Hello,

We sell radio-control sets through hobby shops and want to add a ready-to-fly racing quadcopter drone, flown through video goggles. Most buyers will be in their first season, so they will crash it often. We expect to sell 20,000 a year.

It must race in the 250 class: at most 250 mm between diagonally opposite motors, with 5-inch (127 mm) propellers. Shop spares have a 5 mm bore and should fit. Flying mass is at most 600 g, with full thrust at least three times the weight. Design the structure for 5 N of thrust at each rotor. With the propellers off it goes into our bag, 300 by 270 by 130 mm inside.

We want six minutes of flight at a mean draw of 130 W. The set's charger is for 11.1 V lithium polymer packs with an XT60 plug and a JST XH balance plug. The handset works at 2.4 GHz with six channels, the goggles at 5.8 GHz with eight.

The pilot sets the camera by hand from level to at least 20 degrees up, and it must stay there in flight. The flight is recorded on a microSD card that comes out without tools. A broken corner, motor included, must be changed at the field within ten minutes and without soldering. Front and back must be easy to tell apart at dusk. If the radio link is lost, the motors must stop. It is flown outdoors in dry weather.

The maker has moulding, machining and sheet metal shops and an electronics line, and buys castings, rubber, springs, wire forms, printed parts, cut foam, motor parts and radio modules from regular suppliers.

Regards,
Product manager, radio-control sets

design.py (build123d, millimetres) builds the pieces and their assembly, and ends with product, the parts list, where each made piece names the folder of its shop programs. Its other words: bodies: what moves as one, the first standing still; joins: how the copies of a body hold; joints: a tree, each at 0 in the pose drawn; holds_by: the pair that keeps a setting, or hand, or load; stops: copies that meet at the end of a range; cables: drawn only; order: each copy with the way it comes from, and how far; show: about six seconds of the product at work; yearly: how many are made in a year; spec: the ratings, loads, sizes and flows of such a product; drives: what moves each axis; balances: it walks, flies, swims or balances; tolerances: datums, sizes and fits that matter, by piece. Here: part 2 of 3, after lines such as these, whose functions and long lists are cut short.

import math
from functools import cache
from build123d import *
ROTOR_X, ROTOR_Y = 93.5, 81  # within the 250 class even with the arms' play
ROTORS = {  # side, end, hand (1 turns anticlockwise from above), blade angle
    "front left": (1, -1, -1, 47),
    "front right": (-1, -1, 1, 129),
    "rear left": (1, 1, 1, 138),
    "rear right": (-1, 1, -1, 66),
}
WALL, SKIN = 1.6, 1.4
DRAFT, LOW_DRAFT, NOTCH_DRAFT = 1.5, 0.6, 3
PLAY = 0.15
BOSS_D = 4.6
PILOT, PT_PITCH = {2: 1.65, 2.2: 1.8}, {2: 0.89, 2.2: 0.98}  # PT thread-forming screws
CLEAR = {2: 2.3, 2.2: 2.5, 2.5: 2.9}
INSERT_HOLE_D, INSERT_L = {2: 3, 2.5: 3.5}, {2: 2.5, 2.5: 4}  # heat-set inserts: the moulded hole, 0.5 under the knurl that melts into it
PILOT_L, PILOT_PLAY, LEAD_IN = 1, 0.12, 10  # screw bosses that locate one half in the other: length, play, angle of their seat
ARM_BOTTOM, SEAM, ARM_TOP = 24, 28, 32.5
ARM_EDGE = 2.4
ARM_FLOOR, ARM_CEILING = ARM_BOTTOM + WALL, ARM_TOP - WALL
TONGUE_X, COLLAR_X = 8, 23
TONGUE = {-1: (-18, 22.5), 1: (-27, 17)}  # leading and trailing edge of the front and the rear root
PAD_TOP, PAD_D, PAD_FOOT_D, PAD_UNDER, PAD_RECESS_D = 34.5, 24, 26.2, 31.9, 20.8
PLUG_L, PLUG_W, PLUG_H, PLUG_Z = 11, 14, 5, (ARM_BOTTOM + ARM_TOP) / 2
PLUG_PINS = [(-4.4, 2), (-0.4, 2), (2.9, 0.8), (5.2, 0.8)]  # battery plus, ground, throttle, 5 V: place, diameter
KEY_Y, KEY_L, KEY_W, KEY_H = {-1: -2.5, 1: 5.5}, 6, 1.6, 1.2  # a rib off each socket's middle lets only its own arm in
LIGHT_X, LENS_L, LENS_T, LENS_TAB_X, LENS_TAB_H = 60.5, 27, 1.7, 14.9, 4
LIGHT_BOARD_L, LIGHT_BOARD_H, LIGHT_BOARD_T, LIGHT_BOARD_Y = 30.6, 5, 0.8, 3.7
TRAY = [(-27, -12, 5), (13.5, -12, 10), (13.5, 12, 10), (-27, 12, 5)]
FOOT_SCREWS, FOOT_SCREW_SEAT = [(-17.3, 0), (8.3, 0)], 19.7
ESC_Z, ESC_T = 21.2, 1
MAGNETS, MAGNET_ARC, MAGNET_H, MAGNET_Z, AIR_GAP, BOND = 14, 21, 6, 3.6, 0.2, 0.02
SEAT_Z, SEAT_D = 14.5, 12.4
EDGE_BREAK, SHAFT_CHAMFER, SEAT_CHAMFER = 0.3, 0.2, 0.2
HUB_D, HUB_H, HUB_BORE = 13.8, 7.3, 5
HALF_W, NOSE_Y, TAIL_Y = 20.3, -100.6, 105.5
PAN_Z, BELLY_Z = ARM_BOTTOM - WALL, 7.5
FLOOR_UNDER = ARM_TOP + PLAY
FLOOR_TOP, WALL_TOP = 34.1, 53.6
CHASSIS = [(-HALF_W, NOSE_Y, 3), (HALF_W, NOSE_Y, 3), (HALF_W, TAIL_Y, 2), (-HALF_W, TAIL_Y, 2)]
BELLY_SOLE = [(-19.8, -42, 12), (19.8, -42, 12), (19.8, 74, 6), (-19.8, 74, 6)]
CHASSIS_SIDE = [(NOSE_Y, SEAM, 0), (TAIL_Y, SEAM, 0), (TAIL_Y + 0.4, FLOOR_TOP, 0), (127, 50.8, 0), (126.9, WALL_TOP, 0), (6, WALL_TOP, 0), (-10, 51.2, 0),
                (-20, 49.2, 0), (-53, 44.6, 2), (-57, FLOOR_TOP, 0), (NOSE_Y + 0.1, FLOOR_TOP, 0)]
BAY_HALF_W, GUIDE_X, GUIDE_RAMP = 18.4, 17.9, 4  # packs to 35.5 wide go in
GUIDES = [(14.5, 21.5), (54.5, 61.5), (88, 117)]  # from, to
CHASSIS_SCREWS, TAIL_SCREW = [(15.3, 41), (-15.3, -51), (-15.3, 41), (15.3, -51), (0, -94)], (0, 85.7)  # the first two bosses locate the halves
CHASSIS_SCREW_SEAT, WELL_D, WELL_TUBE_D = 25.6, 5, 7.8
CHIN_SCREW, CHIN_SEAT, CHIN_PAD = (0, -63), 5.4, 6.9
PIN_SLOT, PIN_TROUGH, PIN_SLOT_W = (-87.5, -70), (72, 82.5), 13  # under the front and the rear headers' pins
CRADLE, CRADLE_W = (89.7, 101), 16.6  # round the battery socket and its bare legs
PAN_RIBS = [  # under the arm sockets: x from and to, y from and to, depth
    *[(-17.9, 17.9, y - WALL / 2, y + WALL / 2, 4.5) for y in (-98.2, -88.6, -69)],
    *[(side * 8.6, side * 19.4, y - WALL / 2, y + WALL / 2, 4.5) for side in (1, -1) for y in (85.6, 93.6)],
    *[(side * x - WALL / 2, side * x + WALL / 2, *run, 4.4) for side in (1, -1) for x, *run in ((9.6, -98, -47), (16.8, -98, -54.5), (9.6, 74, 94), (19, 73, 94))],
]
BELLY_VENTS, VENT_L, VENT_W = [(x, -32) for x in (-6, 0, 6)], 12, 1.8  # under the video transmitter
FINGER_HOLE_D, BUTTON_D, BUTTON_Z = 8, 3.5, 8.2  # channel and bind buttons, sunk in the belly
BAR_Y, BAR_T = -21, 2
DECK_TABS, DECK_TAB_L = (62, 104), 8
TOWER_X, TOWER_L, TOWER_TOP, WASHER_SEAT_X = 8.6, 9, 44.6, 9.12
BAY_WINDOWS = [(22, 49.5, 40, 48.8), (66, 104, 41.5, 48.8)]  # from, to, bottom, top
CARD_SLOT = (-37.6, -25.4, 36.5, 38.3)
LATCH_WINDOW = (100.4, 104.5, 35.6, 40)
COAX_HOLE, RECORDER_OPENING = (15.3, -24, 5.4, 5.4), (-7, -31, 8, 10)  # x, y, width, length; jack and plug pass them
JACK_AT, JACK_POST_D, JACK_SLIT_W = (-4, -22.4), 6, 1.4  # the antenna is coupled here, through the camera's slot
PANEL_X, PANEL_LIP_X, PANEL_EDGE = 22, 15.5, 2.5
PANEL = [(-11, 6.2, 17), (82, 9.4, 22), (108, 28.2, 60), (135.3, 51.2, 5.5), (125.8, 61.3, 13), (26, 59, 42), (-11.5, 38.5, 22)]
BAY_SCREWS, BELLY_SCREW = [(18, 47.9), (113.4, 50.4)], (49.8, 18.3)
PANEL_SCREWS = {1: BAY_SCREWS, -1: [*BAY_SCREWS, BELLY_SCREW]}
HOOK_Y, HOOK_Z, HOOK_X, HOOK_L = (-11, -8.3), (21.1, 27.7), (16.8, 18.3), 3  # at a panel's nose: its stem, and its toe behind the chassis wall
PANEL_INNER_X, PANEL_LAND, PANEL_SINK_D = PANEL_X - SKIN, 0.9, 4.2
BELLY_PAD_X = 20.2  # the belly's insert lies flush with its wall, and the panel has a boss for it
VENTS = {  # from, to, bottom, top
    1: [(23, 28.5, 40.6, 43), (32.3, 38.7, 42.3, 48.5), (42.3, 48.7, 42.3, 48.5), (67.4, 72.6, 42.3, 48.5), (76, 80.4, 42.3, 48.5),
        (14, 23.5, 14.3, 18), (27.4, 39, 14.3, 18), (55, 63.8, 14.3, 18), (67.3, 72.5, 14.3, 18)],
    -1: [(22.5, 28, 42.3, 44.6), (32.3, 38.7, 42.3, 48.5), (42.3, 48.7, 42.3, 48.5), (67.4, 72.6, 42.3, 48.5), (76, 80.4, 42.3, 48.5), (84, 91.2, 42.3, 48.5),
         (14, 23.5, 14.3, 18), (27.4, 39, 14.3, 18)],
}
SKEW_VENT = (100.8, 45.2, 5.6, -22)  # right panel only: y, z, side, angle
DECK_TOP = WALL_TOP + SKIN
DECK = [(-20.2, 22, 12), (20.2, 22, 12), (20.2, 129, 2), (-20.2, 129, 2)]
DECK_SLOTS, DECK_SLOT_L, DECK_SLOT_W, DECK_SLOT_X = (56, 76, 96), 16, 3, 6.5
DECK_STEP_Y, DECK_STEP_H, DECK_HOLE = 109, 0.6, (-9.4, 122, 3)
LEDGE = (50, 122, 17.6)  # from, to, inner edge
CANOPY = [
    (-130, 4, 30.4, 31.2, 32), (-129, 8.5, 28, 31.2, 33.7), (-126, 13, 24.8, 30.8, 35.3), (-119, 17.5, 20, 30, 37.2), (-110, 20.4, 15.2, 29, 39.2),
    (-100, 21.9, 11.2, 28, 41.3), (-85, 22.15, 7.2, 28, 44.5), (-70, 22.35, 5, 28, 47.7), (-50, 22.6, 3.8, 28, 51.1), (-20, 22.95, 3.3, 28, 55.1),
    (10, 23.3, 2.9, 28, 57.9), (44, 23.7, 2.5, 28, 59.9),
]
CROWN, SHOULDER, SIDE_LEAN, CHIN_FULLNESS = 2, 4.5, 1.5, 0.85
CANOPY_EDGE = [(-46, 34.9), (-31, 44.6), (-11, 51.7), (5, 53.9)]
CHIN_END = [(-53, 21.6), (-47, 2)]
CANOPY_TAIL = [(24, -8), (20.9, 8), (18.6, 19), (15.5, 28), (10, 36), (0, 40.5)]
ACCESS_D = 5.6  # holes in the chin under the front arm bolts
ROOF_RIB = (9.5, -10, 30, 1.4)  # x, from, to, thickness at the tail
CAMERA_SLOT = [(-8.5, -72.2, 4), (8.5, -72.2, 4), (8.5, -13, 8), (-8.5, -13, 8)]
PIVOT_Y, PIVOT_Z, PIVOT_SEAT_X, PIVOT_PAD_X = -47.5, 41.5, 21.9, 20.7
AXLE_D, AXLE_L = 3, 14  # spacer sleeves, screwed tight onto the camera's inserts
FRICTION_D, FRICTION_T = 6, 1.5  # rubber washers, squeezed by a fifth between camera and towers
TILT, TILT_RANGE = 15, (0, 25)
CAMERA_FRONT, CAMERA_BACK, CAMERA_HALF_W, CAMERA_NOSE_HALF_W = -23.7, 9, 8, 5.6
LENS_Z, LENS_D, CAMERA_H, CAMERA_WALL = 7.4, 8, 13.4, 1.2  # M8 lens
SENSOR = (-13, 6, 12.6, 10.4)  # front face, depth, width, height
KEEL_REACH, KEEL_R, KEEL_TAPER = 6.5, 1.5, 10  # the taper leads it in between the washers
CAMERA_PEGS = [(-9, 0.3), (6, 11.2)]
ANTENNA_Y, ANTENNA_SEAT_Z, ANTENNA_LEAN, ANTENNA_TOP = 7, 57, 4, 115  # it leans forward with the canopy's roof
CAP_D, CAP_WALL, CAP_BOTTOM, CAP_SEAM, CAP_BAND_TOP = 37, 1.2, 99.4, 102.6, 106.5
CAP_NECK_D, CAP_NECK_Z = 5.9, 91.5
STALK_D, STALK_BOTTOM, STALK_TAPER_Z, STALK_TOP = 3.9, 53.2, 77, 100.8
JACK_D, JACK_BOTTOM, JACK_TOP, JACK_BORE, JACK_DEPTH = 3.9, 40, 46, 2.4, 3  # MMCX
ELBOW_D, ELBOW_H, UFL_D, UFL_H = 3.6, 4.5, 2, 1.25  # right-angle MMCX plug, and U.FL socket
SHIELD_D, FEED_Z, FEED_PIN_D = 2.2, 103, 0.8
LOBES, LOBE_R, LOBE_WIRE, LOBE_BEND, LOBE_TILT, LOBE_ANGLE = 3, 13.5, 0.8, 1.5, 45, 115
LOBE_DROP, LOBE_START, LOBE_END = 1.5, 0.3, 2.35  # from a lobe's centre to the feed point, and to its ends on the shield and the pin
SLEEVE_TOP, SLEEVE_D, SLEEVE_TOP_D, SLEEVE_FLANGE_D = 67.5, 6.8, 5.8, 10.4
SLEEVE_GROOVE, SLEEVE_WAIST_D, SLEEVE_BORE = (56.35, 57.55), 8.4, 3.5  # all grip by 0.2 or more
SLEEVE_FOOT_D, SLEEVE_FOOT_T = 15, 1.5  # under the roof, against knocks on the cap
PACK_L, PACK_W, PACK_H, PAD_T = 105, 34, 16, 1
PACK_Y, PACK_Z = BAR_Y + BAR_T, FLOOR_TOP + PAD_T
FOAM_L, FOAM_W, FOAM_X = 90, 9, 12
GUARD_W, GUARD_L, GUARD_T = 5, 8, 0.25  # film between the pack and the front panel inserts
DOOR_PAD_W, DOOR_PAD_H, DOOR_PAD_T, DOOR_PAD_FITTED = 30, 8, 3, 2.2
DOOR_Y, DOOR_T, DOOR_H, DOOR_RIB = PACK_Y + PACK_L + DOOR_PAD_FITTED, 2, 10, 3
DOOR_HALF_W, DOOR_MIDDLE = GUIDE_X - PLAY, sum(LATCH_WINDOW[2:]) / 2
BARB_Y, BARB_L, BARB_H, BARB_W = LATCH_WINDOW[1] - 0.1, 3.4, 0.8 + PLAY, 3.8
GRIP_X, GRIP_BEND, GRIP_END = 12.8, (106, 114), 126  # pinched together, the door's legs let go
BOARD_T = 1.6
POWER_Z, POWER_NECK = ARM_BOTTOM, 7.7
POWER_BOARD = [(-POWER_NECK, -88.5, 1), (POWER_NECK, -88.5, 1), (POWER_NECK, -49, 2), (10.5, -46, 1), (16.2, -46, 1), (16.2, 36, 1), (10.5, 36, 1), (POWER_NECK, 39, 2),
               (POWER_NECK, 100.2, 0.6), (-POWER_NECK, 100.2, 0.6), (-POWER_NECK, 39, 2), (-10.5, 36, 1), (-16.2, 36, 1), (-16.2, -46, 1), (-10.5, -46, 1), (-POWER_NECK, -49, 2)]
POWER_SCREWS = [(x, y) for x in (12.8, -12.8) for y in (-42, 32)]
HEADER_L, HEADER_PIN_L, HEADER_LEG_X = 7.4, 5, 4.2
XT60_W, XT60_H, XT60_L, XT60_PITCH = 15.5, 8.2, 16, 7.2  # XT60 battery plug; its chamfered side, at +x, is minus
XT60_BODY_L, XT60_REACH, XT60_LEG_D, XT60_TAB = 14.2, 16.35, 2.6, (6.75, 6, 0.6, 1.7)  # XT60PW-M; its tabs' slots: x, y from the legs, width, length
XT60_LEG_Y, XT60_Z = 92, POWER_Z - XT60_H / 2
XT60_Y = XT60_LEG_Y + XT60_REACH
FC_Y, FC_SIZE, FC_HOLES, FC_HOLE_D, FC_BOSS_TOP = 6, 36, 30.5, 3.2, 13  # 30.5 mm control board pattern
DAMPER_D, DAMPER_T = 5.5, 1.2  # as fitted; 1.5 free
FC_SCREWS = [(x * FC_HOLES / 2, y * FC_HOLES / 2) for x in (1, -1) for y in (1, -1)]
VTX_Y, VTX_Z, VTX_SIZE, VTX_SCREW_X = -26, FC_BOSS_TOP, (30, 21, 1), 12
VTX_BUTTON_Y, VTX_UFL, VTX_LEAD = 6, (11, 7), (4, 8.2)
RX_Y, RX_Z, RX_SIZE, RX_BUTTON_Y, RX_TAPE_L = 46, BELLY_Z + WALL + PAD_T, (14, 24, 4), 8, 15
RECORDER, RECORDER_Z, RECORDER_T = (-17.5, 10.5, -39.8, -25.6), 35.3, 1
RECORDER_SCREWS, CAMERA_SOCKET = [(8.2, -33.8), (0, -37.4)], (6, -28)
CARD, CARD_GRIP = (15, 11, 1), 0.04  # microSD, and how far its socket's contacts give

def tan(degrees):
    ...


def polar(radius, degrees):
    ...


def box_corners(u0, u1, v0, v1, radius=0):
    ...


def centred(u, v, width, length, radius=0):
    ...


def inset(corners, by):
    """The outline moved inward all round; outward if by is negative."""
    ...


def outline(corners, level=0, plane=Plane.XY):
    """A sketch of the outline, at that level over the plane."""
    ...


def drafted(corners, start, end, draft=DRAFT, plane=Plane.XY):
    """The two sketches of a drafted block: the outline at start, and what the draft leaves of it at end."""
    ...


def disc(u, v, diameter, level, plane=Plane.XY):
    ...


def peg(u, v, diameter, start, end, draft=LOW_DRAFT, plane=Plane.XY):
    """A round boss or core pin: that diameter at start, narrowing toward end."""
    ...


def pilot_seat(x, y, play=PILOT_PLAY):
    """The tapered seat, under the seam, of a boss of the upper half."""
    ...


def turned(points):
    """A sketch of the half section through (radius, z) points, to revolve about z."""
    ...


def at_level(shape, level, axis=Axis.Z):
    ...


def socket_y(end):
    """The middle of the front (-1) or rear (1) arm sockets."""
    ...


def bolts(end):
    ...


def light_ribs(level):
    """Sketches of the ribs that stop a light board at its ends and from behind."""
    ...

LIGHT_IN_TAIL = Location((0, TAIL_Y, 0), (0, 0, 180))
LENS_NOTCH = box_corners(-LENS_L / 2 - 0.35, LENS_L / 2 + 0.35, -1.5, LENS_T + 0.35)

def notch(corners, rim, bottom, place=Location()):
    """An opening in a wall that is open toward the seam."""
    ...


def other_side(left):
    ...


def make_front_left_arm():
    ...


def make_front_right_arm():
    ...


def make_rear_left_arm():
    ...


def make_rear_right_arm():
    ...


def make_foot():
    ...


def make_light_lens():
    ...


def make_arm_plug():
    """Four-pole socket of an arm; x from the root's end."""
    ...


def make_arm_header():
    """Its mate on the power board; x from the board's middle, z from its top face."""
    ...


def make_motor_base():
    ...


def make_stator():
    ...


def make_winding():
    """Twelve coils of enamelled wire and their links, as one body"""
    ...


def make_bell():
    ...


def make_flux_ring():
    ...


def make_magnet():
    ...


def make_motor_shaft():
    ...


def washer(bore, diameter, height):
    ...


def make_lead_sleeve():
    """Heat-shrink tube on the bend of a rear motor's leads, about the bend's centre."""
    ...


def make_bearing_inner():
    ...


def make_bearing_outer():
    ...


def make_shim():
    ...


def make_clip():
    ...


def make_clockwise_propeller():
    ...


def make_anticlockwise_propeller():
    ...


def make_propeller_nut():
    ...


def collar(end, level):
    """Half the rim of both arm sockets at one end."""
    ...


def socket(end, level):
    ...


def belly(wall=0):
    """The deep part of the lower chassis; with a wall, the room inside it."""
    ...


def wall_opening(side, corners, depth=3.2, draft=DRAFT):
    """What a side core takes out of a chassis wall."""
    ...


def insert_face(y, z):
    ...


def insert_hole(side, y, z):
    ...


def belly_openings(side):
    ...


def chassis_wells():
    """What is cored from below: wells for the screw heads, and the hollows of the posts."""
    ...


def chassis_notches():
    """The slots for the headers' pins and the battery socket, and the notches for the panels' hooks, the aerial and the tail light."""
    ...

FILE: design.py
def make_lower_chassis():
    floor = BELLY_Z + WALL
    with BuildPart() as room:
        loft(drafted(inset(CHASSIS, WALL), SEAM, ARM_BOTTOM, LOW_DRAFT), ruled=True)
        add(belly(WALL))
        add([socket(end, ARM_BOTTOM) for end in TONGUE])

        # What stands in the room: screw wells, board posts and a pad for the right panel's lowest screw
        add([peg(x, y, WELL_TUBE_D + 0.4, BELLY_Z, SEAM) for x, y in CHASSIS_SCREWS], mode=Mode.SUBTRACT)
        add([peg(x, y, WELL_TUBE_D + 0.6, BELLY_Z, ARM_BOTTOM) for x, y in bolts(1) if y < BELLY_SOLE[2][1]], mode=Mode.SUBTRACT)
        add([peg(x, y, BOSS_D + 0.4, BELLY_Z, POWER_Z) for x, y in POWER_SCREWS], mode=Mode.SUBTRACT)
        add([peg(x, FC_Y + y, BOSS_D + 0.4, BELLY_Z, FC_BOSS_TOP) for x, y in FC_SCREWS], mode=Mode.SUBTRACT)
        add([peg(k * VTX_SCREW_X, VTX_Y, BOSS_D, BELLY_Z, VTX_Z) for k in (1, -1)], mode=Mode.SUBTRACT)
        y, z = BELLY_SCREW
        loft(drafted(box_corners(-HALF_W - 1, 3.5 - BELLY_PAD_X, y - 3.2, y + 3.2), BELLY_Z, z + 3.2, LOW_DRAFT), ruled=True, mode=Mode.SUBTRACT)

    with BuildPart() as chassis:
        loft(drafted(CHASSIS, SEAM, PAN_Z, LOW_DRAFT), ruled=True)
        add(belly())
        add([collar(end, PAN_Z) for end in TONGUE])
        for *plan, depth in PAN_RIBS:
            loft(drafted(box_corners(*plan), PAN_Z + 0.3, PAN_Z - depth, LOW_DRAFT), ruled=True)
        trough, cradle = PIN_SLOT_W / 2 + WALL, CRADLE_W / 2 + WALL
        loft(drafted(box_corners(-trough, trough, PIN_TROUGH[0], PIN_TROUGH[1] + 1.2), PAN_Z + 0.3, PAN_Z - WALL, LOW_DRAFT), ruled=True)
        loft(drafted(box_corners(-cradle, cradle, CRADLE[0] - SKIN, CRADLE[1], 1), PAN_Z + 0.3, POWER_Z - XT60_H - PLAY - WALL, LOW_DRAFT), ruled=True)
        add(room.part, mode=Mode.SUBTRACT)
        add(peg(*BELLY_SCREW, 6, -HALF_W + 1, -BELLY_PAD_X, 0, Plane.YZ))

        # Post for the canopy's chin screw
        add(peg(*CHIN_SCREW, BOSS_D + 0.6, PAN_Z, CHIN_PAD))
        add([peg(*CHIN_SCREW, PILOT[2.2], CHIN_PAD, CHIN_PAD + 6.5, 0), peg(*CHIN_SCREW, 2.4, ARM_BOTTOM, CHIN_PAD + 8)], mode=Mode.SUBTRACT)

        # Screw wells and holes
        add(chassis_wells(), mode=Mode.SUBTRACT)
        add([peg(x, y, CLEAR[2.2], CHASSIS_SCREW_SEAT, SEAM, 0) for x, y in CHASSIS_SCREWS], mode=Mode.SUBTRACT)
        add([pilot_seat(x, y, PILOT_PLAY if k < 2 else 0.6) for k, (x, y) in enumerate(CHASSIS_SCREWS)], mode=Mode.SUBTRACT)
        add(peg(*TAIL_SCREW, CLEAR[2], PAN_Z, ARM_BOTTOM, 0), mode=Mode.SUBTRACT)
        add([peg(x, y, CLEAR[2.5], PAN_Z, ARM_BOTTOM, 0) for end in TONGUE for x, y in bolts(end)], mode=Mode.SUBTRACT)
        add([peg(x, y, PILOT[2], POWER_Z, POWER_Z - 7, 0) for x, y in POWER_SCREWS], mode=Mode.SUBTRACT)
        add([peg(x, FC_Y + y, PILOT[2], FC_BOSS_TOP, floor - 0.6, 0) for x, y in FC_SCREWS], mode=Mode.SUBTRACT)
        add([peg(k * VTX_SCREW_X, VTX_Y, PILOT[2], VTX_Z, floor - 0.6, 0) for k in (1, -1)], mode=Mode.SUBTRACT)

        # Slots, the arms' keys, the tail light's seat, vents and the holes for the buttons
        add(chassis_notches(), mode=Mode.SUBTRACT)
        keys = [box_corners(side * (TONGUE_X + 0.5), side * (TONGUE_X + KEY_L), *(socket_y(end) + KEY_Y[end] + k * KEY_W / 2 for k in (-1, 1))) for side, end, _, _ in ROTORS.values()]
        extrude([outline(key, ARM_BOTTOM) for key in keys], KEY_H, dir=(0, 0, 1))
        extrude([LIGHT_IN_TAIL * outline(centred(k * 11.3, LIGHT_BOARD_Y + 0.4, 5, 1.6), ARM_BOTTOM) for k in (1, -1)], WALL)
        add([peg(0, y, FINGER_HOLE_D, BELLY_Z, floor, LEAD_IN) for y in (VTX_Y + VTX_BUTTON_Y, RX_Y + RX_BUTTON_Y)], mode=Mode.SUBTRACT)
        add(belly_openings(1) + belly_openings(-1), mode=Mode.SUBTRACT)
        extrude([outline(centred(x, y, VENT_W, VENT_L, 0.8), BELLY_Z) for x, y in BELLY_VENTS], WALL, mode=Mode.SUBTRACT)
    return chassis.part


def bay_openings(side):
    openings = [wall_opening(side, box_corners(*w, 1)) for w in BAY_WINDOWS] + [wall_opening(side, box_corners(*LATCH_WINDOW))] + [insert_hole(side, y, z) for y, z in BAY_SCREWS]
    openings.append(peg(PIVOT_Y, PIVOT_Z, AXLE_D + 0.45, side * (PIVOT_PAD_X + 0.2), side * (TOWER_X - 0.6), LOW_DRAFT, Plane.YZ))
    return openings + [wall_opening(side, box_corners(*CARD_SLOT, 0.6))] * (side < 0)


def in_bay(side, x, y, z):
    """The place of what lies on a drafted face that rises from the bay's floor at x."""
    return Location((side * (x + (z - FLOOR_TOP) * tan(LOW_DRAFT)), y, z), (0, side * (LOW_DRAFT - 90), 0))


def washer_seat(side):
    """The recess for a friction washer, open at the tower's top."""
    with BuildPart() as seat:
        with BuildSketch(Plane(in_bay(side, WASHER_SEAT_X, PIVOT_Y, PIVOT_Z))):
            with Locations((side * FRICTION_D / 2, 0)):
                SlotCenterToCenter(FRICTION_D, FRICTION_D + 0.1)
        extrude(amount=1)
    return seat.part


def make_upper_chassis():
    with BuildPart() as bay:
        loft(drafted(box_corners(-BAY_HALF_W - 0.2, BAY_HALF_W + 0.2, -62, 135), WALL_TOP + 1, FLOOR_TOP, LOW_DRAFT), ruled=True)

        # What stands in the bay: guide ribs, the bar that stops the pack, and the camera's towers
        for side in (1, -1):
            for start, stop in GUIDES:
                guide = [(GUIDE_X, start, 0), (HALF_W + 1, start, 0), (HALF_W + 1, stop + GUIDE_RAMP, 0), (BAY_HALF_W + 0.3, stop + GUIDE_RAMP, 0), (GUIDE_X, stop, 3)]
                loft(drafted([(side * x, y, r) for x, y, r in guide], FLOOR_TOP, WALL_TOP + 1, LOW_DRAFT), ruled=True, mode=Mode.SUBTRACT)
            tower = box_corners(side * TOWER_X, side * (HALF_W + 1), PIVOT_Y - TOWER_L / 2, PIVOT_Y + TOWER_L / 2)
            loft(drafted(tower, FLOOR_TOP, TOWER_TOP, LOW_DRAFT), ruled=True, mode=Mode.SUBTRACT)
            loft(drafted(box_corners(side * (TOWER_X + 2.2), side * BAY_HALF_W, PIVOT_Y - 2.9, PIVOT_Y + 2.9, 0.8), TOWER_TOP, FLOOR_TOP, LOW_DRAFT), ruled=True)
            add(washer_seat(side))
        loft(drafted(box_corners(-HALF_W, HALF_W, BAR_Y, BAR_Y + BAR_T), FLOOR_TOP, WALL_TOP, LOW_DRAFT), ruled=True, mode=Mode.SUBTRACT)

    with BuildPart() as chassis:
        loft(drafted([(x, y if y < 0 else 135, r) for x, y, r in CHASSIS], SEAM, WALL_TOP + 1, LOW_DRAFT), ruled=True)
        extrude(outline([(y - 0.5 * (y < -100), z, r) for y, z, r in CHASSIS_SIDE], 0, Plane.YZ), COLLAR_X, both=True, mode=Mode.INTERSECT)
        add([collar(end, FLOOR_TOP) for end in TONGUE])
        add(bay.part, mode=Mode.SUBTRACT)
        loft(drafted(inset(CHASSIS, WALL), SEAM, FLOOR_UNDER, LOW_DRAFT), ruled=True, mode=Mode.SUBTRACT)
        add([socket(end, FLOOR_UNDER) for end in TONGUE], mode=Mode.SUBTRACT)

        # Bosses for the chassis screws and the recorder
        add([peg(x, y, BOSS_D + 0.12, FLOOR_UNDER, SEAM - PILOT_L) for x, y in CHASSIS_SCREWS] + [peg(*TAIL_SCREW, BOSS_D, FLOOR_UNDER, POWER_Z + BOARD_T)])
        add([peg(x, y, PILOT[2.2], SEAM - PILOT_L, FLOOR_UNDER, 0) for x, y in CHASSIS_SCREWS], mode=Mode.SUBTRACT)
        add(peg(*TAIL_SCREW, PILOT[2], POWER_Z + BOARD_T, FLOOR_UNDER - 0.5, 0), mode=Mode.SUBTRACT)
        add([peg(x, y, BOSS_D, FLOOR_TOP, RECORDER_Z) for x, y in RECORDER_SCREWS] + [peg(x, y, BOSS_D, FLOOR_UNDER, FLOOR_UNDER - 2) for x, y in RECORDER_SCREWS])
        add([peg(x, y, PILOT[2], RECORDER_Z, FLOOR_UNDER - 2, 0) for x, y in RECORDER_SCREWS], mode=Mode.SUBTRACT)
        extrude(outline(centred(-14.3, sum(RECORDER[2:]) / 2, 1.2, 12), FLOOR_TOP), RECORDER_Z - FLOOR_TOP)

        # Post that the antenna's jack is bonded into, slit for its pigtail, and the ways for the cables
        x, y = JACK_AT
        add(peg(x, y, JACK_POST_D + 0.2, FLOOR_TOP, JACK_TOP - 1))
        add(peg(x, y, JACK_D + 0.1, JACK_BOTTOM, WALL_TOP, 0), mode=Mode.SUBTRACT)
        loft(drafted(box_corners(x - JACK_SLIT_W / 2, x + JACK_POST_D, y - JACK_SLIT_W / 2, y + JACK_SLIT_W / 2), FLOOR_TOP, JACK_TOP, -LOW_DRAFT), ruled=True, mode=Mode.SUBTRACT)
        for opening in (COAX_HOLE, RECORDER_OPENING):
            extrude(outline(centred(*opening, 1), FLOOR_UNDER), FLOOR_TOP - FLOOR_UNDER, mode=Mode.SUBTRACT)

        # Tail light
        add(notch(LENS_NOTCH, SEAM, FLOOR_UNDER, LIGHT_IN_TAIL), mode=Mode.SUBTRACT)
        extrude([LIGHT_IN_TAIL * rib for rib in light_ribs(FLOOR_UNDER - 3)], 3, dir=(0, 0, 1))
        extrude(LIGHT_IN_TAIL * outline(centred(0, LIGHT_BOARD_Y + 0.4, 19, 2), ARM_CEILING), FLOOR_UNDER - ARM_CEILING)

        # Tabs that key the deck, pads under the side screws, and the side openings
        for side in (1, -1):
            for y in DECK_TABS:
                extrude(outline(centred(side * 19.3, y, 1.3, DECK_TAB_L), WALL_TOP), SKIN - 0.1)
            add([peg(y, z, 5.6, side * (HALF_W - 1), side * PANEL_INNER_X, 0, Plane.YZ) for y, z in BAY_SCREWS])
            add(peg(PIVOT_Y, PIVOT_Z, 5.8, side * (HALF_W - 1), side * PIVOT_PAD_X, 0, Plane.YZ))
            add(bay_openings(side), mode=Mode.SUBTRACT)
    return chassis.part


# ---------------------------------------------------------------- panels, deck and canopy

LIP_BOTTOM = DECK_TOP + 0.3
LIP_RAMP = [(PANEL_INNER_X, -60, 0), (PANEL_INNER_X, 22, 0), (PANEL_LIP_X, 40, 0), (0, 40, 0), (0, -60, 0)]


def panel_hollow():
    """All that lies inboard of a left panel's plate and under its lip."""
    with BuildPart() as hollow:
        loft(drafted(inset(PANEL, SKIN), PANEL_LIP_X, PANEL_INNER_X, DRAFT, Plane.YZ), ruled=True)
        loft(drafted(box_corners(-60, 180, -40, LIP_BOTTOM + 0.3), PANEL_LIP_X, PANEL_INNER_X, NOTCH_DRAFT, Plane.YZ), ruled=True)
        extrude(outline(LIP_RAMP, 0), 100, dir=(0, 0, 1))
    return hollow.part


def side_panel(side):
    """A panel as it lies on the left side, with the openings of that side."""
    lead, trail = (ROTOR_Y + y for y in TONGUE[1])
    with BuildPart() as panel:
        loft(drafted(PANEL, PANEL_LIP_X, PANEL_X, DRAFT, Plane.YZ), ruled=True)
        fillet(at_level(panel.part, PANEL_X, Axis.X), PANEL_EDGE)
        add(panel_hollow(), mode=Mode.SUBTRACT)
        start, stop, edge = LEDGE
        extrude(outline(box_corners(start, stop, DECK_TOP + 0.05, DECK_TOP + 0.05 + SKIN), edge, Plane.YZ), PANEL_INNER_X - edge)

        # Hook at the nose
        (front, rear), (low, high) = HOOK_Y, HOOK_Z
        loft([outline(box_corners(front, rear, low, high), PANEL_INNER_X + 0.2, Plane.YZ), outline(box_corners(front - 0.28, rear - 0.1, low + 0.05, high - 0.05), HOOK_X[0], Plane.YZ)], ruled=True)
        extrude(outline(box_corners(front - HOOK_L, front, low + 0.1, high - 0.1), HOOK_X[0], Plane.YZ), HOOK_X[1] - HOOK_X[0])

        # Socket opening and vents
        with BuildSketch(Plane.YZ.offset(PANEL_INNER_X)):
            add(outline(inset(box_corners(lead - PLAY - WALL, trail + PLAY + WALL, PAN_Z, FLOOR_TOP, ARM_EDGE + SKIN), -0.2)))
            add([outline(box_corners(*vent, 0.4)) for vent in VENTS[side]])
            if side < 0:
                with Locations(SKEW_VENT[:2]):
                    RectangleRounded(SKEW_VENT[2], SKEW_VENT[2], 0.4, rotation=SKEW_VENT[3])
        extrude(amount=SKIN, mode=Mode.SUBTRACT)

        # Sunk screw seats
        if side < 0:
            add(peg(*BELLY_SCREW, PANEL_SINK_D + 2.6, PANEL_INNER_X, BELLY_PAD_X, 0, Plane.YZ))
        add([peg(y, z, PANEL_SINK_D, PANEL_X, insert_face(y, z) + PANEL_LAND, 3, Plane.YZ) for y, z in PANEL_SCREWS[side]], mode=Mode.SUBTRACT)
        add([peg(y, z, CLEAR[2] + 0.1, PANEL_X, BELLY_PAD_X, 0, Plane.YZ) for y, z in PANEL_SCREWS[side]], mode=Mode.SUBTRACT)
    return panel.part


def make_left_panel():
    return side_panel(1)


def make_right_panel():
    return other_side(side_panel(-1))


def make_top_deck():
    with BuildPart() as deck:
        extrude(outline(DECK, WALL_TOP), SKIN)
        loft(drafted(box_corners(-16.5, 16.5, DECK_STEP_Y, DECK[2][1] - 0.6, 2), DECK_TOP, DECK_TOP + DECK_STEP_H, 30), ruled=True)
        with BuildSketch(Plane.XY.offset(WALL_TOP)):
            with Locations([(k * DECK_SLOT_X, y) for k in (1, -1) for y in DECK_SLOTS]):
                SlotOverall(DECK_SLOT_L, DECK_SLOT_W, rotation=90)
            with Locations(DECK_HOLE[:2]):
                Circle(DECK_HOLE[2] / 2)
            with Locations([(k * 20.5, y) for k in (1, -1) for y in DECK_TABS]):
                Rectangle(4, DECK_TAB_L + 0.3)
        extrude(amount=SKIN + DECK_STEP_H, mode=Mode.SUBTRACT)
    return deck.part


def canopy_row(y):
    """Half width, bottom, widest line and top at y, on curves through the rows that never overshoot them."""
    rates = [[(v - u) / (b[0] - a[0]) for u, v in zip(a, b)] for a, b in zip(CANOPY, CANOPY[1:])]
    slopes = [rates[0], *([2 * p * q / (p + q) if p * q > 0 else 0 for p, q in zip(a, b)] for a, b in zip(rates, rates[1:])), rates[-1]]
    k = min(sum(row[0] <= y for row in CANOPY[1:]), len(CANOPY) - 2)
    step = CANOPY[k + 1][0] - CANOPY[k][0]
    t = (y - CANOPY[k][0]) / step
    return [(1 + 2 * t) * (1 - t) ** 2 * a + t * (1 - t) ** 2 * step * p + t * t * (3 - 2 * t) * b + t * t * (t - 1) * step * q
            for a, b, p, q in zip(CANOPY[k], CANOPY[k + 1], slopes[k], slopes[k + 1])][1:]


def canopy_section(y, wall):
    """Crowned top, round shoulders, nearly upright sides and a full chin; with a wall, the room inside."""
    ahead = [(canopy_row(y - wall * math.sin(a)), wall * math.cos(a)) for a in (k * math.pi / 24 for k in range(12))]
    half, top = (min(row[i] - depth for row, depth in ahead) for i in (0, 3))
    bottom, middle = max(row[1] + depth for row, depth in ahead), canopy_row(y)[2]
    ease = math.tanh((top - middle) / 9)
    crown, shoulder = CROWN * ease - wall / 8, (SHOULDER - wall * 0.75) * ease
    eave = top - crown
    corner, brow = (half - (eave - middle) * tan(SIDE_LEAN), eave), 1 - shoulder / half
    side = (half - (eave - shoulder - middle) * tan(SIDE_LEAN), eave - shoulder)
    roof = (corner[0] * brow, eave + 2 * crown * (1 - brow) / (2 - brow))
    with BuildSketch(Plane.XZ.offset(-y)) as section:
        with BuildLine():
            Bezier(roof, (0, 2 * top - roof[1]), (-roof[0], roof[1]))
            for k in (1, -1):
                Bezier([(k * x, z) for x, z in (roof, corner, side)])
                Line((k * side[0], side[1]), (k * half, middle))
                Bezier((k * half, middle), (k * half, middle + (bottom - middle) * CHIN_FULLNESS), (k * half * CHIN_FULLNESS, bottom), (0, bottom))
        make_face()
    return section.sketch.face()


@cache
def canopy_body(wall=0):
    start, stop = CANOPY[0][0] + wall * 1.15, CANOPY[-1][0] - 1 + wall
    with BuildPart() as body:
        loft([canopy_section(start + (stop - start) * (k / 27) ** 2, wall) for k in range(28)])
    return body.part


def canopy_trim():
    """All that lies behind the canopy's rear edge, with the slots for the front sockets."""
    nose, radius = -ROTOR_Y + TONGUE[-1][0] - PLAY - WALL - 0.3, ARM_EDGE + SKIN + 0.2
    with BuildPart() as trim:
        with BuildSketch(Plane.YZ):
            with BuildLine():
                sweep_line = Spline(CANOPY_EDGE)
                FilletPolyline(CHIN_END[0], (nose, PAN_Z - 0.2), (nose, FLOOR_TOP + 0.2), CANOPY_EDGE[0], radius=radius)
                Polyline(sweep_line @ 1, (90, CANOPY_EDGE[-1][1] + 1), (90, -40), (CHIN_END[1][0], -40), CHIN_END[1], CHIN_END[0])
            make_face()
        extrude(amount=70, both=True)
        with BuildSketch(Plane.XY.offset(45)):
            with BuildLine():
                tail = Spline(CANOPY_TAIL + [(-x, y) for x, y in CANOPY_TAIL[-2::-1]])
                Polyline(tail @ 1, (-70, CANOPY_TAIL[0][1]), (-70, 90), (70, 90), (70, CANOPY_TAIL[0][1]), tail @ 0)
            make_face()
        extrude(amount=60, dir=(0, 0, 1))
    return trim.part


def canopy_openings():
    """What the side cores take out: from above, from below, and from the left and the right."""
    with BuildPart() as slot:
        loft(drafted(CAMERA_SLOT, 60, 43, LOW_DRAFT), ruled=True)
    above = [slot.part, peg(0, ANTENNA_Y, SLEEVE_WAIST_D - 0.2, 60, 54, 0)]
    below = [peg(*CHIN_SCREW, WELL_D, 3, CHIN_SEAT, 2), peg(*CHIN_SCREW, CLEAR[2.2] + 0.2, 3, CHIN_PAD + 1, 0), *(peg(x, y, ACCESS_D, 2, 16, 0) for x, y in bolts(-1))]
    sides = [[peg(PIVOT_Y, PIVOT_Z, 4.6, k * 24, k * PIVOT_SEAT_X, 2, Plane.YZ), peg(PIVOT_Y, PIVOT_Z, AXLE_D + 0.2, k * 24, k * 19.5, 0, Plane.YZ)] for k in (1, -1)]
    return [above, below, *sides]


def chin_pad():
    """The flat inside the chin that its screw draws against the chassis post."""
    with BuildPart() as pad:
        loft([outline(box_corners(-half, half, canopy_row(y)[1] + 0.8, CHIN_PAD + (CHIN_SCREW[1] + 2.4 - y) * tan(LOW_DRAFT) - 0.05), -y, Plane.XZ)
              for y, half in ((CHIN_SCREW[1] - 13, 4.2), (CHIN_SCREW[1] + 3.6, 3.8))], ruled=True)
    return pad.part


def roof_ribs():
    """The two ribs by which the canopy's tail rests on the deck."""
    x, start, stop, thickness = ROOF_RIB
    with BuildPart() as ribs:
        for side in (1, -1):
            halves = [(y, thickness / 2 + (stop - y) * tan(LOW_DRAFT)) for y in (start, stop)]
            loft([outline(box_corners(side * x - half, side * x + half, DECK_TOP + 0.05 + (y - DECK[0][1]) * tan(LOW_DRAFT), canopy_row(y)[3] - 0.9), -y, Plane.XZ)
                  for y, half in halves], ruled=True)
    return ribs.part


def make_canopy():
    with BuildPart() as canopy:
        add(canopy_body())
        add(canopy_body(SKIN), mode=Mode.SUBTRACT)
        add(canopy_trim(), mode=Mode.SUBTRACT)
        add([chin_pad(), roof_ribs()])
        for openings in canopy_openings():
            add(openings, mode=Mode.SUBTRACT)
    return canopy.part


# ---------------------------------------------------------------- camera and antenna


def keel_corner(tilt, reach):
    """The corner of the keel that meets the chassis floor at that tilt."""
    drop = PIVOT_Z - FLOOR_TOP - KEEL_R
    return reach, (reach * math.sin(math.radians(tilt)) - drop) / math.cos(math.radians(tilt))


CAMERA_BOTTOM, CAMERA_TOP = LENS_Z - CAMERA_H / 2, LENS_Z + CAMERA_H / 2
CAMERA_SIDE = inset([(CAMERA_FRONT + KEEL_R, CAMERA_BOTTOM + KEEL_R, 0), (-12, CAMERA_BOTTOM + KEEL_R, 0), (*keel_corner(TILT_RANGE[0], -KEEL_REACH), 0),
                     (*keel_corner(TILT_RANGE[1], KEEL_REACH - 1), 0), (CAMERA_BACK - KEEL_R, 4, 0), (CAMERA_BACK - KEEL_R, CAMERA_TOP - KEEL_R, 0),
                     (CAMERA_FRONT + KEEL_R, CAMERA_TOP - KEEL_R, 0)], -KEEL_R)
CAMERA_SIDE = [(y, z, r) for (y, z, _), r in zip(CAMERA_SIDE, (0.6, 2, KEEL_R, KEEL_R, 3, 2, 0.6))]
CAMERA_PLAN = [(-2, CAMERA_FRONT - 2, 0), (CAMERA_NOSE_HALF_W - 0.2, CAMERA_FRONT - 2, 0), (CAMERA_NOSE_HALF_W + 0.3, CAMERA_FRONT + 3.5, 4), (CAMERA_HALF_W, CAMERA_FRONT + 8, 6),
               (CAMERA_HALF_W, CAMERA_BACK + 2, 0), (-2, CAMERA_BACK + 2, 0)]
CAMERA_END = [(-2, -10, 0), (CAMERA_HALF_W - 6.5 * tan(KEEL_TAPER), -10, 0), (CAMERA_HALF_W + tan(KEEL_TAPER), -2.5, 0), (CAMERA_HALF_W + 2, 20, 0), (-2, 20, 0)]


def camera_body(wall=0):
    with BuildPart() as body:
        loft(drafted(inset(CAMERA_SIDE, wall), 0, CAMERA_HALF_W + 1, LOW_DRAFT, Plane.YZ), ruled=True)
        extrude(outline(inset(CAMERA_PLAN, wall), 0), 20, both=True, mode=Mode.INTERSECT)
        extrude(outline(inset(CAMERA_END, wall), 0, Plane.XZ), 30, both=True, mode=Mode.INTERSECT)
    return body.part


def camera_ports():
    """The holes for the lens and the lead."""
    return [peg(0, LENS_Z, LENS_D + 0.2, -CAMERA_FRONT + 0.5, -CAMERA_FRONT - 2, 0, Plane.XZ), peg(0, LENS_Z, 2.6, -CAMERA_BACK - 0.5, -CAMERA_BACK + 2, 0, Plane.XZ)]


def camera_half(pegs):
    """The left half of the housing, with pegs or with the holes for them."""
    inner = CAMERA_HALF_W - CAMERA_WALL
    with BuildPart() as half:
        add(camera_body())
        add(camera_body(CAMERA_WALL), mode=Mode.SUBTRACT)
        add(camera_ports(), mode=Mode.SUBTRACT)

        # Pivot boss, ribs before and behind the sensor, and pegs
        add(peg(0, 0, 5.6, inner, inner - 3, 0, Plane.YZ))
        add(peg(0, 0, INSERT_HOLE_D[2], CAMERA_HALF_W, inner - 3, 0, Plane.YZ), mode=Mode.SUBTRACT)
        tip = LENS_D / 2 + PLAY
        for y in (SENSOR[0] - 0.1 - CAMERA_WALL, SENSOR[0] + SENSOR[1] + 0.1):
            extrude(outline(box_corners(y, y + CAMERA_WALL, LENS_Z - 2.5, CAMERA_TOP - 0.8), tip, Plane.YZ), inner - tip)
        add([peg(y, z, 3.6, inner, 0, LOW_DRAFT, Plane.YZ) for y, z in CAMERA_PEGS])
        if pegs:
            add([peg(y, z, 1.4, 0, -2, 2, Plane.YZ) for y, z in CAMERA_PEGS])
        else:
            add([peg(y, z, 1.55, 0, 3, 0, Plane.YZ) for y, z in CAMERA_PEGS], mode=Mode.SUBTRACT)
    return half.part


def make_camera_left_half():
    return camera_half(True)


def make_camera_right_half():
    return other_side(camera_half(False))


def make_camera_module():
    front, depth, width, height = SENSOR
    with BuildPart() as module:
        extrude(outline(centred(0, LENS_Z, width, height, 1), -front, Plane.XZ), -depth)
        add(peg(0, LENS_Z, LENS_D, -front, -CAMERA_FRONT - 0.2, 0, Plane.XZ))
        add(peg(0, LENS_Z, LENS_D - 1.4, -CAMERA_FRONT - 0.2, -CAMERA_FRONT - 1.2, 50, Plane.XZ), mode=Mode.SUBTRACT)
    return module.part


def make_camera_lens():
    with BuildPart() as lens:
        add(peg(0, LENS_Z, 4, -CAMERA_FRONT - 1.2, -CAMERA_FRONT - 0.4, 0, Plane.XZ))
        fillet(lens.edges().sort_by(Axis.Y)[0], 0.7)
    return lens.part


def cap_dome(wall):
    """The half section of the cap's dome from the seam up, at that depth under its skin."""
    radius, top = CAP_D / 2 - wall, ANTENNA_TOP - wall
    with BuildSketch(Plane.XZ) as section:
        with BuildLine():
            dome = Bezier((radius - 0.2, CAP_BAND_TOP), (radius - 0.9, top - 3), (radius * 0.62, top), (0, top))
            Polyline(dome @ 1, (0, CAP_SEAM), (radius, CAP_SEAM), dome @ 0)
        make_face()
    return section.sketch.face()


def make_antenna_cap():
    with BuildPart() as cap:
        revolve(cap_dome(0))
        revolve(cap_dome(CAP_WALL), mode=Mode.SUBTRACT)
    return cap.part


def make_antenna_dish():
    rim, neck, lip = CAP_D / 2, CAP_NECK_D / 2, CAP_D / 2 - CAP_WALL - 0.1
    with BuildPart() as dish:
        revolve(turned([
            (STALK_D / 2 + BOND, CAP_NECK_Z), (neck, CAP_NECK_Z), (neck + 0.1, CAP_BOTTOM - 0.8, 0.8), (rim - 0.2, CAP_BOTTOM + 0.6, 2.4), (rim, CAP_SEAM), (lip, CAP_SEAM),
            (lip - 0.1, CAP_SEAM + 1.2), (lip - 1, CAP_SEAM + 1.2), (lip - 1.1, CAP_BOTTOM + 1.8, 1), (STALK_D / 2 + 0.08, CAP_BOTTOM + 0.4)]))
    return dish.part


def make_antenna_stalk():
    """Sleeved semi-rigid coaxial line: a limp lead leaves the side of its foot, its shield and centre pin are bared at the top."""
    shield = FEED_Z - 0.5
    with BuildPart() as stalk:
        revolve(turned([(0, STALK_BOTTOM), (STALK_D / 2 - EDGE_BREAK, STALK_BOTTOM), (STALK_D / 2, STALK_BOTTOM + EDGE_BREAK), (STALK_D / 2, SLEEVE_TOP),
                        (SLEEVE_TOP_D / 2 - 0.2, SLEEVE_TOP), (STALK_D / 2, STALK_TAPER_Z), (STALK_D / 2, STALK_TOP), (SHIELD_D / 2, STALK_TOP), (SHIELD_D / 2, shield),
                        (FEED_PIN_D / 2, shield), (FEED_PIN_D / 2, FEED_Z + 1.5), (0, FEED_Z + 1.5)]))
    return stalk.part


def make_antenna_plug():
    with BuildPart() as plug:
        add(peg(0, 0, ELBOW_D, JACK_TOP, JACK_TOP + ELBOW_H, 0))
        add(peg(0, 0, JACK_BORE + 0.02, JACK_TOP, JACK_TOP - JACK_DEPTH, 0))
        add(peg(0, JACK_TOP + ELBOW_H - 1.2, 1.8, 0, ELBOW_D, 0, Plane.YZ))
    return plug.part


def make_antenna_jack():
    with BuildPart() as jack:
        add(peg(0, 0, JACK_D, JACK_BOTTOM, JACK_TOP, 0))
        chamfer(at_level(jack.part, JACK_BOTTOM), EDGE_BREAK)
        add(peg(0, 0, JACK_BORE, JACK_TOP, JACK_TOP - JACK_DEPTH - 0.2, 0), mode=Mode.SUBTRACT)
    return jack.part


def make_pigtail_plug():
    """U.FL plug; z from the board that its socket stands on."""
    with BuildPart() as plug:
        add(peg(0, 0, UFL_D + 0.8, 0.35, 2.4, 0))
        add(peg(0, 0, UFL_D - 0.02, 0, UFL_H, 0), mode=Mode.SUBTRACT)
    return plug.part


LOBE_LEG = math.sqrt((LOBE_R - LOBE_BEND) ** 2 - LOBE_BEND**2)

def lobe_path():
    """Out, round and back, flat about its centre: with the gap at the feed, one wave at 5.8 GHz."""
    leg, lean = LOBE_LEG, math.degrees(math.atan2(LOBE_BEND, LOBE_LEG))
    out, back = polar(LOBE_R, lean), polar(LOBE_R, LOBE_ANGLE - lean)
    with BuildLine() as path:
        Line((LOBE_START, 0), (leg, 0))
        TangentArc((leg, 0), out, tangent=(1, 0))
        RadiusArc(out, back, -LOBE_R)
        TangentArc(polar(leg, LOBE_ANGLE), back, tangent=polar(1, LOBE_ANGLE))
        Line(polar(leg, LOBE_ANGLE), polar(LOBE_END, LOBE_ANGLE))
    return path.wire()


def make_antenna_lobe():
    with BuildPart() as lobe:
        sweep(disc(0, 0, LOBE_WIRE, LOBE_START, Plane.YZ), lobe_path())
    return lobe.part


def make_antenna_sleeve():
    low, high = SLEEVE_GROOVE
    foot, flange, waist, bore = SLEEVE_FOOT_D / 2, SLEEVE_FLANGE_D / 2, SLEEVE_WAIST_D / 2, SLEEVE_BORE / 2
    with BuildPart() as sleeve:
        revolve(turned([(bore, low - SLEEVE_FOOT_T), (foot, low - SLEEVE_FOOT_T + 0.2), (foot, low - 0.2), (waist, low), (waist, high), (flange, high), (flange - 0.3, high + 0.6),
                        (SLEEVE_D / 2, high + 1.1), (SLEEVE_TOP_D / 2, SLEEVE_TOP), (bore, SLEEVE_TOP)]))
    return sleeve.part


# ---------------------------------------------------------------- boards, battery and modules

ESC_BOARD = inset(TRAY, 1.85)
RECEIVER_TAPE, GUARD_TAPE = centred(0, 0, RX_SIZE[0], RX_TAPE_L, 1), centred(0, 0, GUARD_L, GUARD_W, 1)
BATTERY_PAD, DOOR_PAD = centred(0, 0, FOAM_W, FOAM_L, 2), centred(0, 0, DOOR_PAD_H, DOOR_PAD_W, 2)


def bare_board(corners, thickness, holes=(), hole_d=2.2):
    with BuildPart() as board:
        extrude(outline(corners), thickness)
        for x, y in holes:
            add(peg(x, y, hole_d, 0, thickness, 0), mode=Mode.SUBTRACT)
    return board.part


def make_speed_controller():
    return bare_board(ESC_BOARD, ESC_T, FOOT_SCREWS)


BATTERY_LEGS = [(k * XT60_PITCH / 2, XT60_LEG_Y, XT60_LEG_D + 0.1) for k in (1, -1)]  # minus, plus
HEADER_LEGS = [[(side * HEADER_LEG_X, socket_y(end) + side * y, d + 0.2) for y, d in PLUG_PINS] for side, end, _, _ in ROTORS.values()]


def make_power_board():
    with BuildPart() as board:
        add(bare_board(POWER_BOARD, BOARD_T, [*POWER_SCREWS, TAIL_SCREW]))
        add([peg(x, y, d, 0, BOARD_T, 0) for legs in (BATTERY_LEGS, *HEADER_LEGS) for x, y, d in legs], mode=Mode.SUBTRACT)
        x, y, width, length = XT60_TAB
        with BuildSketch():
            with Locations([(k * x, XT60_LEG_Y + y) for k in (1, -1)]):
                SlotOverall(length, width, rotation=90)
        extrude(amount=BOARD_T, mode=Mode.SUBTRACT)
    return board.part


FC_BOARD = centred(0, 0, FC_SIZE, FC_SIZE, 2.5)
LIGHT_BOARD = centred(0, 0, LIGHT_BOARD_L, LIGHT_BOARD_H)


def make_flight_controller():
    return bare_board(FC_BOARD, BOARD_T, FC_SCREWS, FC_HOLE_D)


def make_light_board():
    return bare_board(LIGHT_BOARD, LIGHT_BOARD_T)


def make_damper():
    with BuildPart() as damper:
        add(washer(2, DAMPER_D, DAMPER_T))
        with Locations((0, 0, DAMPER_T)):
            add(washer(2, FC_HOLE_D - 0.1, BOARD_T / 2 - 0.1))
    return damper.part


def make_video_transmitter():
    width, length, thickness = VTX_SIZE
    with BuildPart() as unit:
        add(bare_board(centred(0, 0, width, length, 2), thickness, [(k * VTX_SCREW_X, 0) for k in (1, -1)]))
        extrude(outline(centred(0, -4, 18, 12, 0.8)), -2.6)  # shield can, over the vents
        extrude(outline(centred(0, VTX_BUTTON_Y, 6, 6, 0.4)), -3.5)  # channel switch
        add(peg(0, VTX_BUTTON_Y, BUTTON_D, 0, BUTTON_Z - VTX_Z, 0))
        extrude(outline(centred(*VTX_LEAD, 7, 4), thickness), 3)  # supply and video socket
        add(peg(*VTX_UFL, UFL_D, thickness, thickness + UFL_H, 0))
    return unit.part


def make_receiver():
    with BuildPart() as unit:
        extrude(outline(centred(0, 0, *RX_SIZE[:2], 1)), RX_SIZE[2])
        fillet(at_level(unit.part, RX_SIZE[2]), 0.8)
        add(peg(0, RX_BUTTON_Y, BUTTON_D, 0, BUTTON_Z - RX_Z, 0))  # bind button
    return unit.part


def make_receiver_tape():
    with BuildPart() as tape:
        extrude(outline(RECEIVER_TAPE), PAD_T)
    return tape.part


CARD_PLACE = (-HALF_W + 0.5 + CARD[0] / 2, sum(CARD_SLOT[:2]) / 2, sum(CARD_SLOT[2:]) / 2)


def make_recorder():
    """Recorder board with its card socket and the camera's socket; z from its underside."""
    x, y, z = CARD_PLACE[0], CARD_PLACE[1], CARD_PLACE[2] - RECORDER_Z
    with BuildPart() as unit:
        add(bare_board(box_corners(*RECORDER, 0.4), RECORDER_T, RECORDER_SCREWS))
        extrude(outline(box_corners(RECORDER[0], x + CARD[0] / 2 + 0.8, y - CARD[1] / 2 - 0.4, y + CARD[1] / 2 + 0.4, 0.4), RECORDER_T), z + CARD[2] / 2 + 0.3 - RECORDER_T)
        with Locations((x, y, z)):
            Box(*CARD[:2], CARD[2] - CARD_GRIP, mode=Mode.SUBTRACT)
        extrude(outline(centred(*CAMERA_SOCKET, 7, 4), RECORDER_T), 2)
    return unit.part


def make_memory_card():
    with BuildPart() as card:
        Box(*CARD)
    return card.part


def make_battery():
    with BuildPart() as pack:
        extrude(outline(box_corners(-PACK_W / 2, PACK_W / 2, 0, PACK_H, 3), 0, Plane.XZ), -PACK_L)
    return pack.part


def make_battery_pad():
    with BuildPart() as pad:
        extrude(outline(BATTERY_PAD), PAD_T)
    return pad.part


def make_guard_tape():
    with BuildPart() as tape:
        extrude(outline(GUARD_TAPE), GUARD_T)
    return tape.part


def door_outline():
    """The plate behind the pack, and the two spring legs that run astern from its ends."""
    (start, stop), inner, back = GRIP_BEND, DOOR_HALF_W - WALL, DOOR_Y + DOOR_T
    left = [(DOOR_HALF_W, DOOR_Y, 2), (DOOR_HALF_W, start, 3), (GRIP_X, stop, 2), (GRIP_X, GRIP_END - 3, 1), (GRIP_X + 1, GRIP_END - 2, 0.6), (GRIP_X + 1, GRIP_END, 0.6),
            (GRIP_X - WALL, GRIP_END, 0.6), (GRIP_X - WALL, stop - 0.5, 3), (inner, start - 0.5, 2), (inner, back, 1.2)]
    return left + [(-x, y, r) for x, y, r in left[::-1]]


def make_battery_door():
    rib = box_corners(-GRIP_X, GRIP_X, DOOR_Y + 1, DOOR_Y + DOOR_T + DOOR_RIB, 1.5)
    barb = [(DOOR_HALF_W - 0.5, BARB_Y - BARB_L, 0), (DOOR_HALF_W, BARB_Y - BARB_L, 0), (DOOR_HALF_W + BARB_H, BARB_Y - 0.6, 0), (DOOR_HALF_W + BARB_H, BARB_Y, 0), (DOOR_HALF_W - 0.5, BARB_Y, 0)]
    with BuildPart() as door:
        for edge in (FLOOR_TOP, FLOOR_TOP + DOOR_H):
            loft(drafted(door_outline(), DOOR_MIDDLE, edge, LOW_DRAFT), ruled=True)
        extrude(outline(rib, DOOR_MIDDLE), WALL / 2, both=True)
        extrude([outline([(side * x, y, r) for x, y, r in barb], DOOR_MIDDLE) for side in (1, -1)], BARB_W / 2, both=True)
    return door.part


def make_door_pad():
    with BuildPart() as pad:
        extrude(outline(DOOR_PAD), DOOR_PAD_T)
    return pad.part


def xt60_face(by=0):
    half, high = XT60_W / 2 - by, XT60_H / 2 - by
    return outline([(-half, -high, 0), (half - 2, -high, 0), (half, 2 - high, 0), (half, high - 2, 0), (half - 2, high, 0), (-half, high, 0)], 0, Plane.XZ)


def make_battery_socket():
    """XT60PW-M, flat under the board on its contact legs and two soldered tabs; y from its mouth."""
    (x, y, width, length), tip = XT60_TAB, XT60_H / 2 + BOARD_T + 0.8
    with BuildPart() as body:
        extrude(xt60_face(), XT60_BODY_L, dir=(0, -1, 0))
        extrude(xt60_face(0.8), XT60_L / 2, dir=(0, -1, 0), mode=Mode.SUBTRACT)
        add([peg(k * XT60_PITCH / 2, 0, 3.5, XT60_L / 2, 1, 0, Plane.XZ) for k in (1, -1)])
        for k in (1, -1):
            extrude(outline(centred(k * XT60_PITCH / 2, 0, XT60_LEG_D + 0.4, XT60_LEG_D, 0.8), XT60_BODY_L, Plane.XZ), XT60_REACH - XT60_BODY_L + XT60_LEG_D / 2 + 0.2)
            add(peg(k * XT60_PITCH / 2, -XT60_REACH, XT60_LEG_D, 0, tip, 0))
            extrude(outline(centred(k * x, y - XT60_REACH, width - 0.2, length - 0.5)), tip)
    return body.part


def make_battery_plug():
    with BuildPart() as body:
        extrude(xt60_face(), XT60_L / 2, dir=(0, 1, 0))
        extrude(xt60_face(0.8), XT60_L / 2 - 0.3, dir=(0, -1, 0))
        add([peg(k * XT60_PITCH / 2, 0, 3.5, XT60_L / 2, 0.5, 0, Plane.XZ) for k in (1, -1)], mode=Mode.SUBTRACT)
    return body.part


def make_balance_plug():
    """JST XH, four poles."""
    with BuildPart() as body:
        extrude(outline(centred(0, 0, 12.3, 7.5, 0.4)), 4)
    return body.part


# ---------------------------------------------------------------- screws


def screw(d, length, head_d, head_h):
    """A pan head screw with a cross recess; the shank points to -z."""
    with BuildPart() as body:
        revolve(turned([(0, -length), (d * 0.38, -length), (d / 2, d * 0.12 - length), (d / 2, 0), (head_d / 2, 0), (head_d / 2, head_h, head_h * 0.55), (0, head_h)]))
        with Locations((0, 0, head_h)):
            for turn in (0, 90):
                Box(head_d * 0.55, d * 0.22, head_h * 1.2, rotation=(0, 0, turn), mode=Mode.SUBTRACT)
    return body.part


def pt_screw(d, length):
    """A blunt thread-forming screw for plastics."""
    return screw(d, length, 1.8 * d, 0.7 * d)


def make_friction_washer():
    return washer(AXLE_D + 0.2, FRICTION_D, FRICTION_T)


def make_camera_axle():
    return washer(2.1, AXLE_D, AXLE_L)


def make_insert(d):
    """Without the knurl, which is melted into the plastic round the hole"""
    with BuildPart() as insert:
        revolve(turned(box_corners(d / 2, INSERT_HOLE_D[d] / 2, -INSERT_L[d], 0)))
    return insert.part


# ---------------------------------------------------------------- assembly

UP, DOWN, OVER = (0, 0, 1), (0, 0, -1), (180, 0, 0)
ARM_PLACES = [Location((side * ROTOR_X, end * ROTOR_Y, 0)) for side, end, _, _ in ROTORS.values()]
TIP_PLACES = [place * Rot(0, 0, 90 - 90 * side) for place, (side, *_) in zip(ARM_PLACES, ROTORS.values())]
MOTOR_PLACES = [Location((side * ROTOR_X, end * ROTOR_Y, PAD_TOP), (0, 0, 90 if end > 0 else 90 - 90 * side)) for side, end, _, _ in ROTORS.values()]
ROTOR_PLACES = [place * Location((0, 0, PAD_TOP), (0, 0, angle)) for place, (*_, angle) in zip(ARM_PLACES, ROTORS.values())]
SOCKET_PLACES = [Location((0, socket_y(end), 0), (0, 0, 90 - 90 * side)) for side, end, _, _ in ROTORS.values()]
LENS_PLACES = [Location((side * LIGHT_X, TONGUE[-1][0] - ROTOR_Y, 0)) for side in (1, -1)] + [LIGHT_IN_TAIL]
LIGHT_PLACES = [place * Location((0, LIGHT_BOARD_Y + LIGHT_BOARD_T, PLUG_Z), (90, 0, 0)) * Rot(0, 0, turn) for place, turn in zip(LENS_PLACES, (0, 180, 0))]
CAMERA_PLACE = Location((0, PIVOT_Y, PIVOT_Z), (-TILT, 0, 0))
ANTENNA_PLACE = Location((0, ANTENNA_Y, ANTENNA_SEAT_Z), (ANTENNA_LEAN, 0, 0)) * Pos(0, 0, -ANTENNA_SEAT_Z)
LOBE_PLACES = [ANTENNA_PLACE * Location((0, 0, FEED_Z), (0, 0, 360 * k / LOBES)) * Rot(LOBE_TILT, 0, 0) * Pos(*polar(-LOBE_DROP, LOBE_ANGLE)) for k in range(LOBES)]
XT60_PLACE = Location((0, XT60_Y, XT60_Z))
BALANCE_PLUG = (0, PACK_Y + PACK_L + 15.5, FLOOR_TOP)
UFL_PLACE = Vector(VTX_UFL[0], VTX_Y + VTX_UFL[1], VTX_Z + VTX_SIZE[2])
SIDE_SCREWS = [(side, y, z) for side in (1, -1) for y, z in PANEL_SCREWS[side]]
ARM_BOLTS = [(x, y) for side, end, _, _ in ROTORS.values() for x, y in bolts(end) if x * side > 0]


def from_side(side, x, y, z):
    """The place of a screw or insert that goes in from the left (1) or the right (-1)."""
    return Location((side * x, y, z), (0, side * 90, 0))


def of_hand(hand):
    return [place for place, rotor in zip(ROTOR_PLACES, ROTORS.values()) if rotor[2] == hand]


if __name__ == "__main__":
    base, stator, winding, bell, ring, magnet = make_motor_base(), make_stator(), make_winding(), make_bell(), make_flux_ring(), make_magnet()
    shaft, inner, outer, shim, clip, nut = make_motor_shaft(), make_bearing_inner(), make_bearing_outer(), make_shim(), make_clip(), make_propeller_nut()
    clockwise, anticlockwise, foot, esc = make_clockwise_propeller(), make_anticlockwise_propeller(), make_foot(), make_speed_controller()
    lens, light, plug, header, damper, pad, lobe = make_light_lens(), make_light_board(), make_arm_plug(), make_arm_header(), make_damper(), make_battery_pad(), make_antenna_lobe()
    small_insert, bolt_insert, friction_washer, guard = make_insert(2), make_insert(2.5), make_friction_washer(), make_guard_tape()
    lead_sleeve, axle = make_lead_sleeve(), make_camera_axle()
    motor_screw, arm_bolt, panel_screw, pivot_screw = screw(2, 5, 4, 1.6), screw(2.5, 8, 5, 2.1), screw(2, 3, 3.8, 0.6), screw(2, 16, 4, 0.6)
    chassis_screw, foot_screw, module_screw, board_screw = pt_screw(2.2, 6), pt_screw(2, 10), pt_screw(2, 5), pt_screw(2, 8)
    on_bell, on_hub = Pos(0, 0, SEAT_Z), Pos(0, 0, SEAT_Z + HUB_H)

    assembly = Compound(children=[
        Location() * make_lower_chassis(),  # Lower chassis-1
        Location() * make_upper_chassis(),  # Upper chassis-1
        Location() * make_top_deck(),  # Top deck-1
        Location() * make_left_panel(),  # Left panel-1
        Location() * make_right_panel(),  # Right panel-1
        Location() * make_canopy(),  # Canopy-1
        *[Location((x, y, CHASSIS_SCREW_SEAT), OVER) * chassis_screw for x, y in CHASSIS_SCREWS],  # Chassis screw
        Location((*CHIN_SCREW, CHIN_SEAT), OVER) * chassis_screw,  # Chassis screw-6
        *[from_side(side, insert_face(y, z), y, z) * small_insert for side, y, z in SIDE_SCREWS],  # Panel insert
        *[from_side(side, insert_face(y, z) + PANEL_LAND, y, z) * panel_screw for side, y, z in SIDE_SCREWS],  # Panel screw with nylon patch

        ARM_PLACES[0] * make_front_left_arm(),  # Front left arm-1
        ARM_PLACES[1] * make_front_right_arm(),  # Front right arm-1
        ARM_PLACES[2] * make_rear_left_arm(),  # Rear left arm-1
        ARM_PLACES[3] * make_rear_right_arm(),  # Rear right arm-1
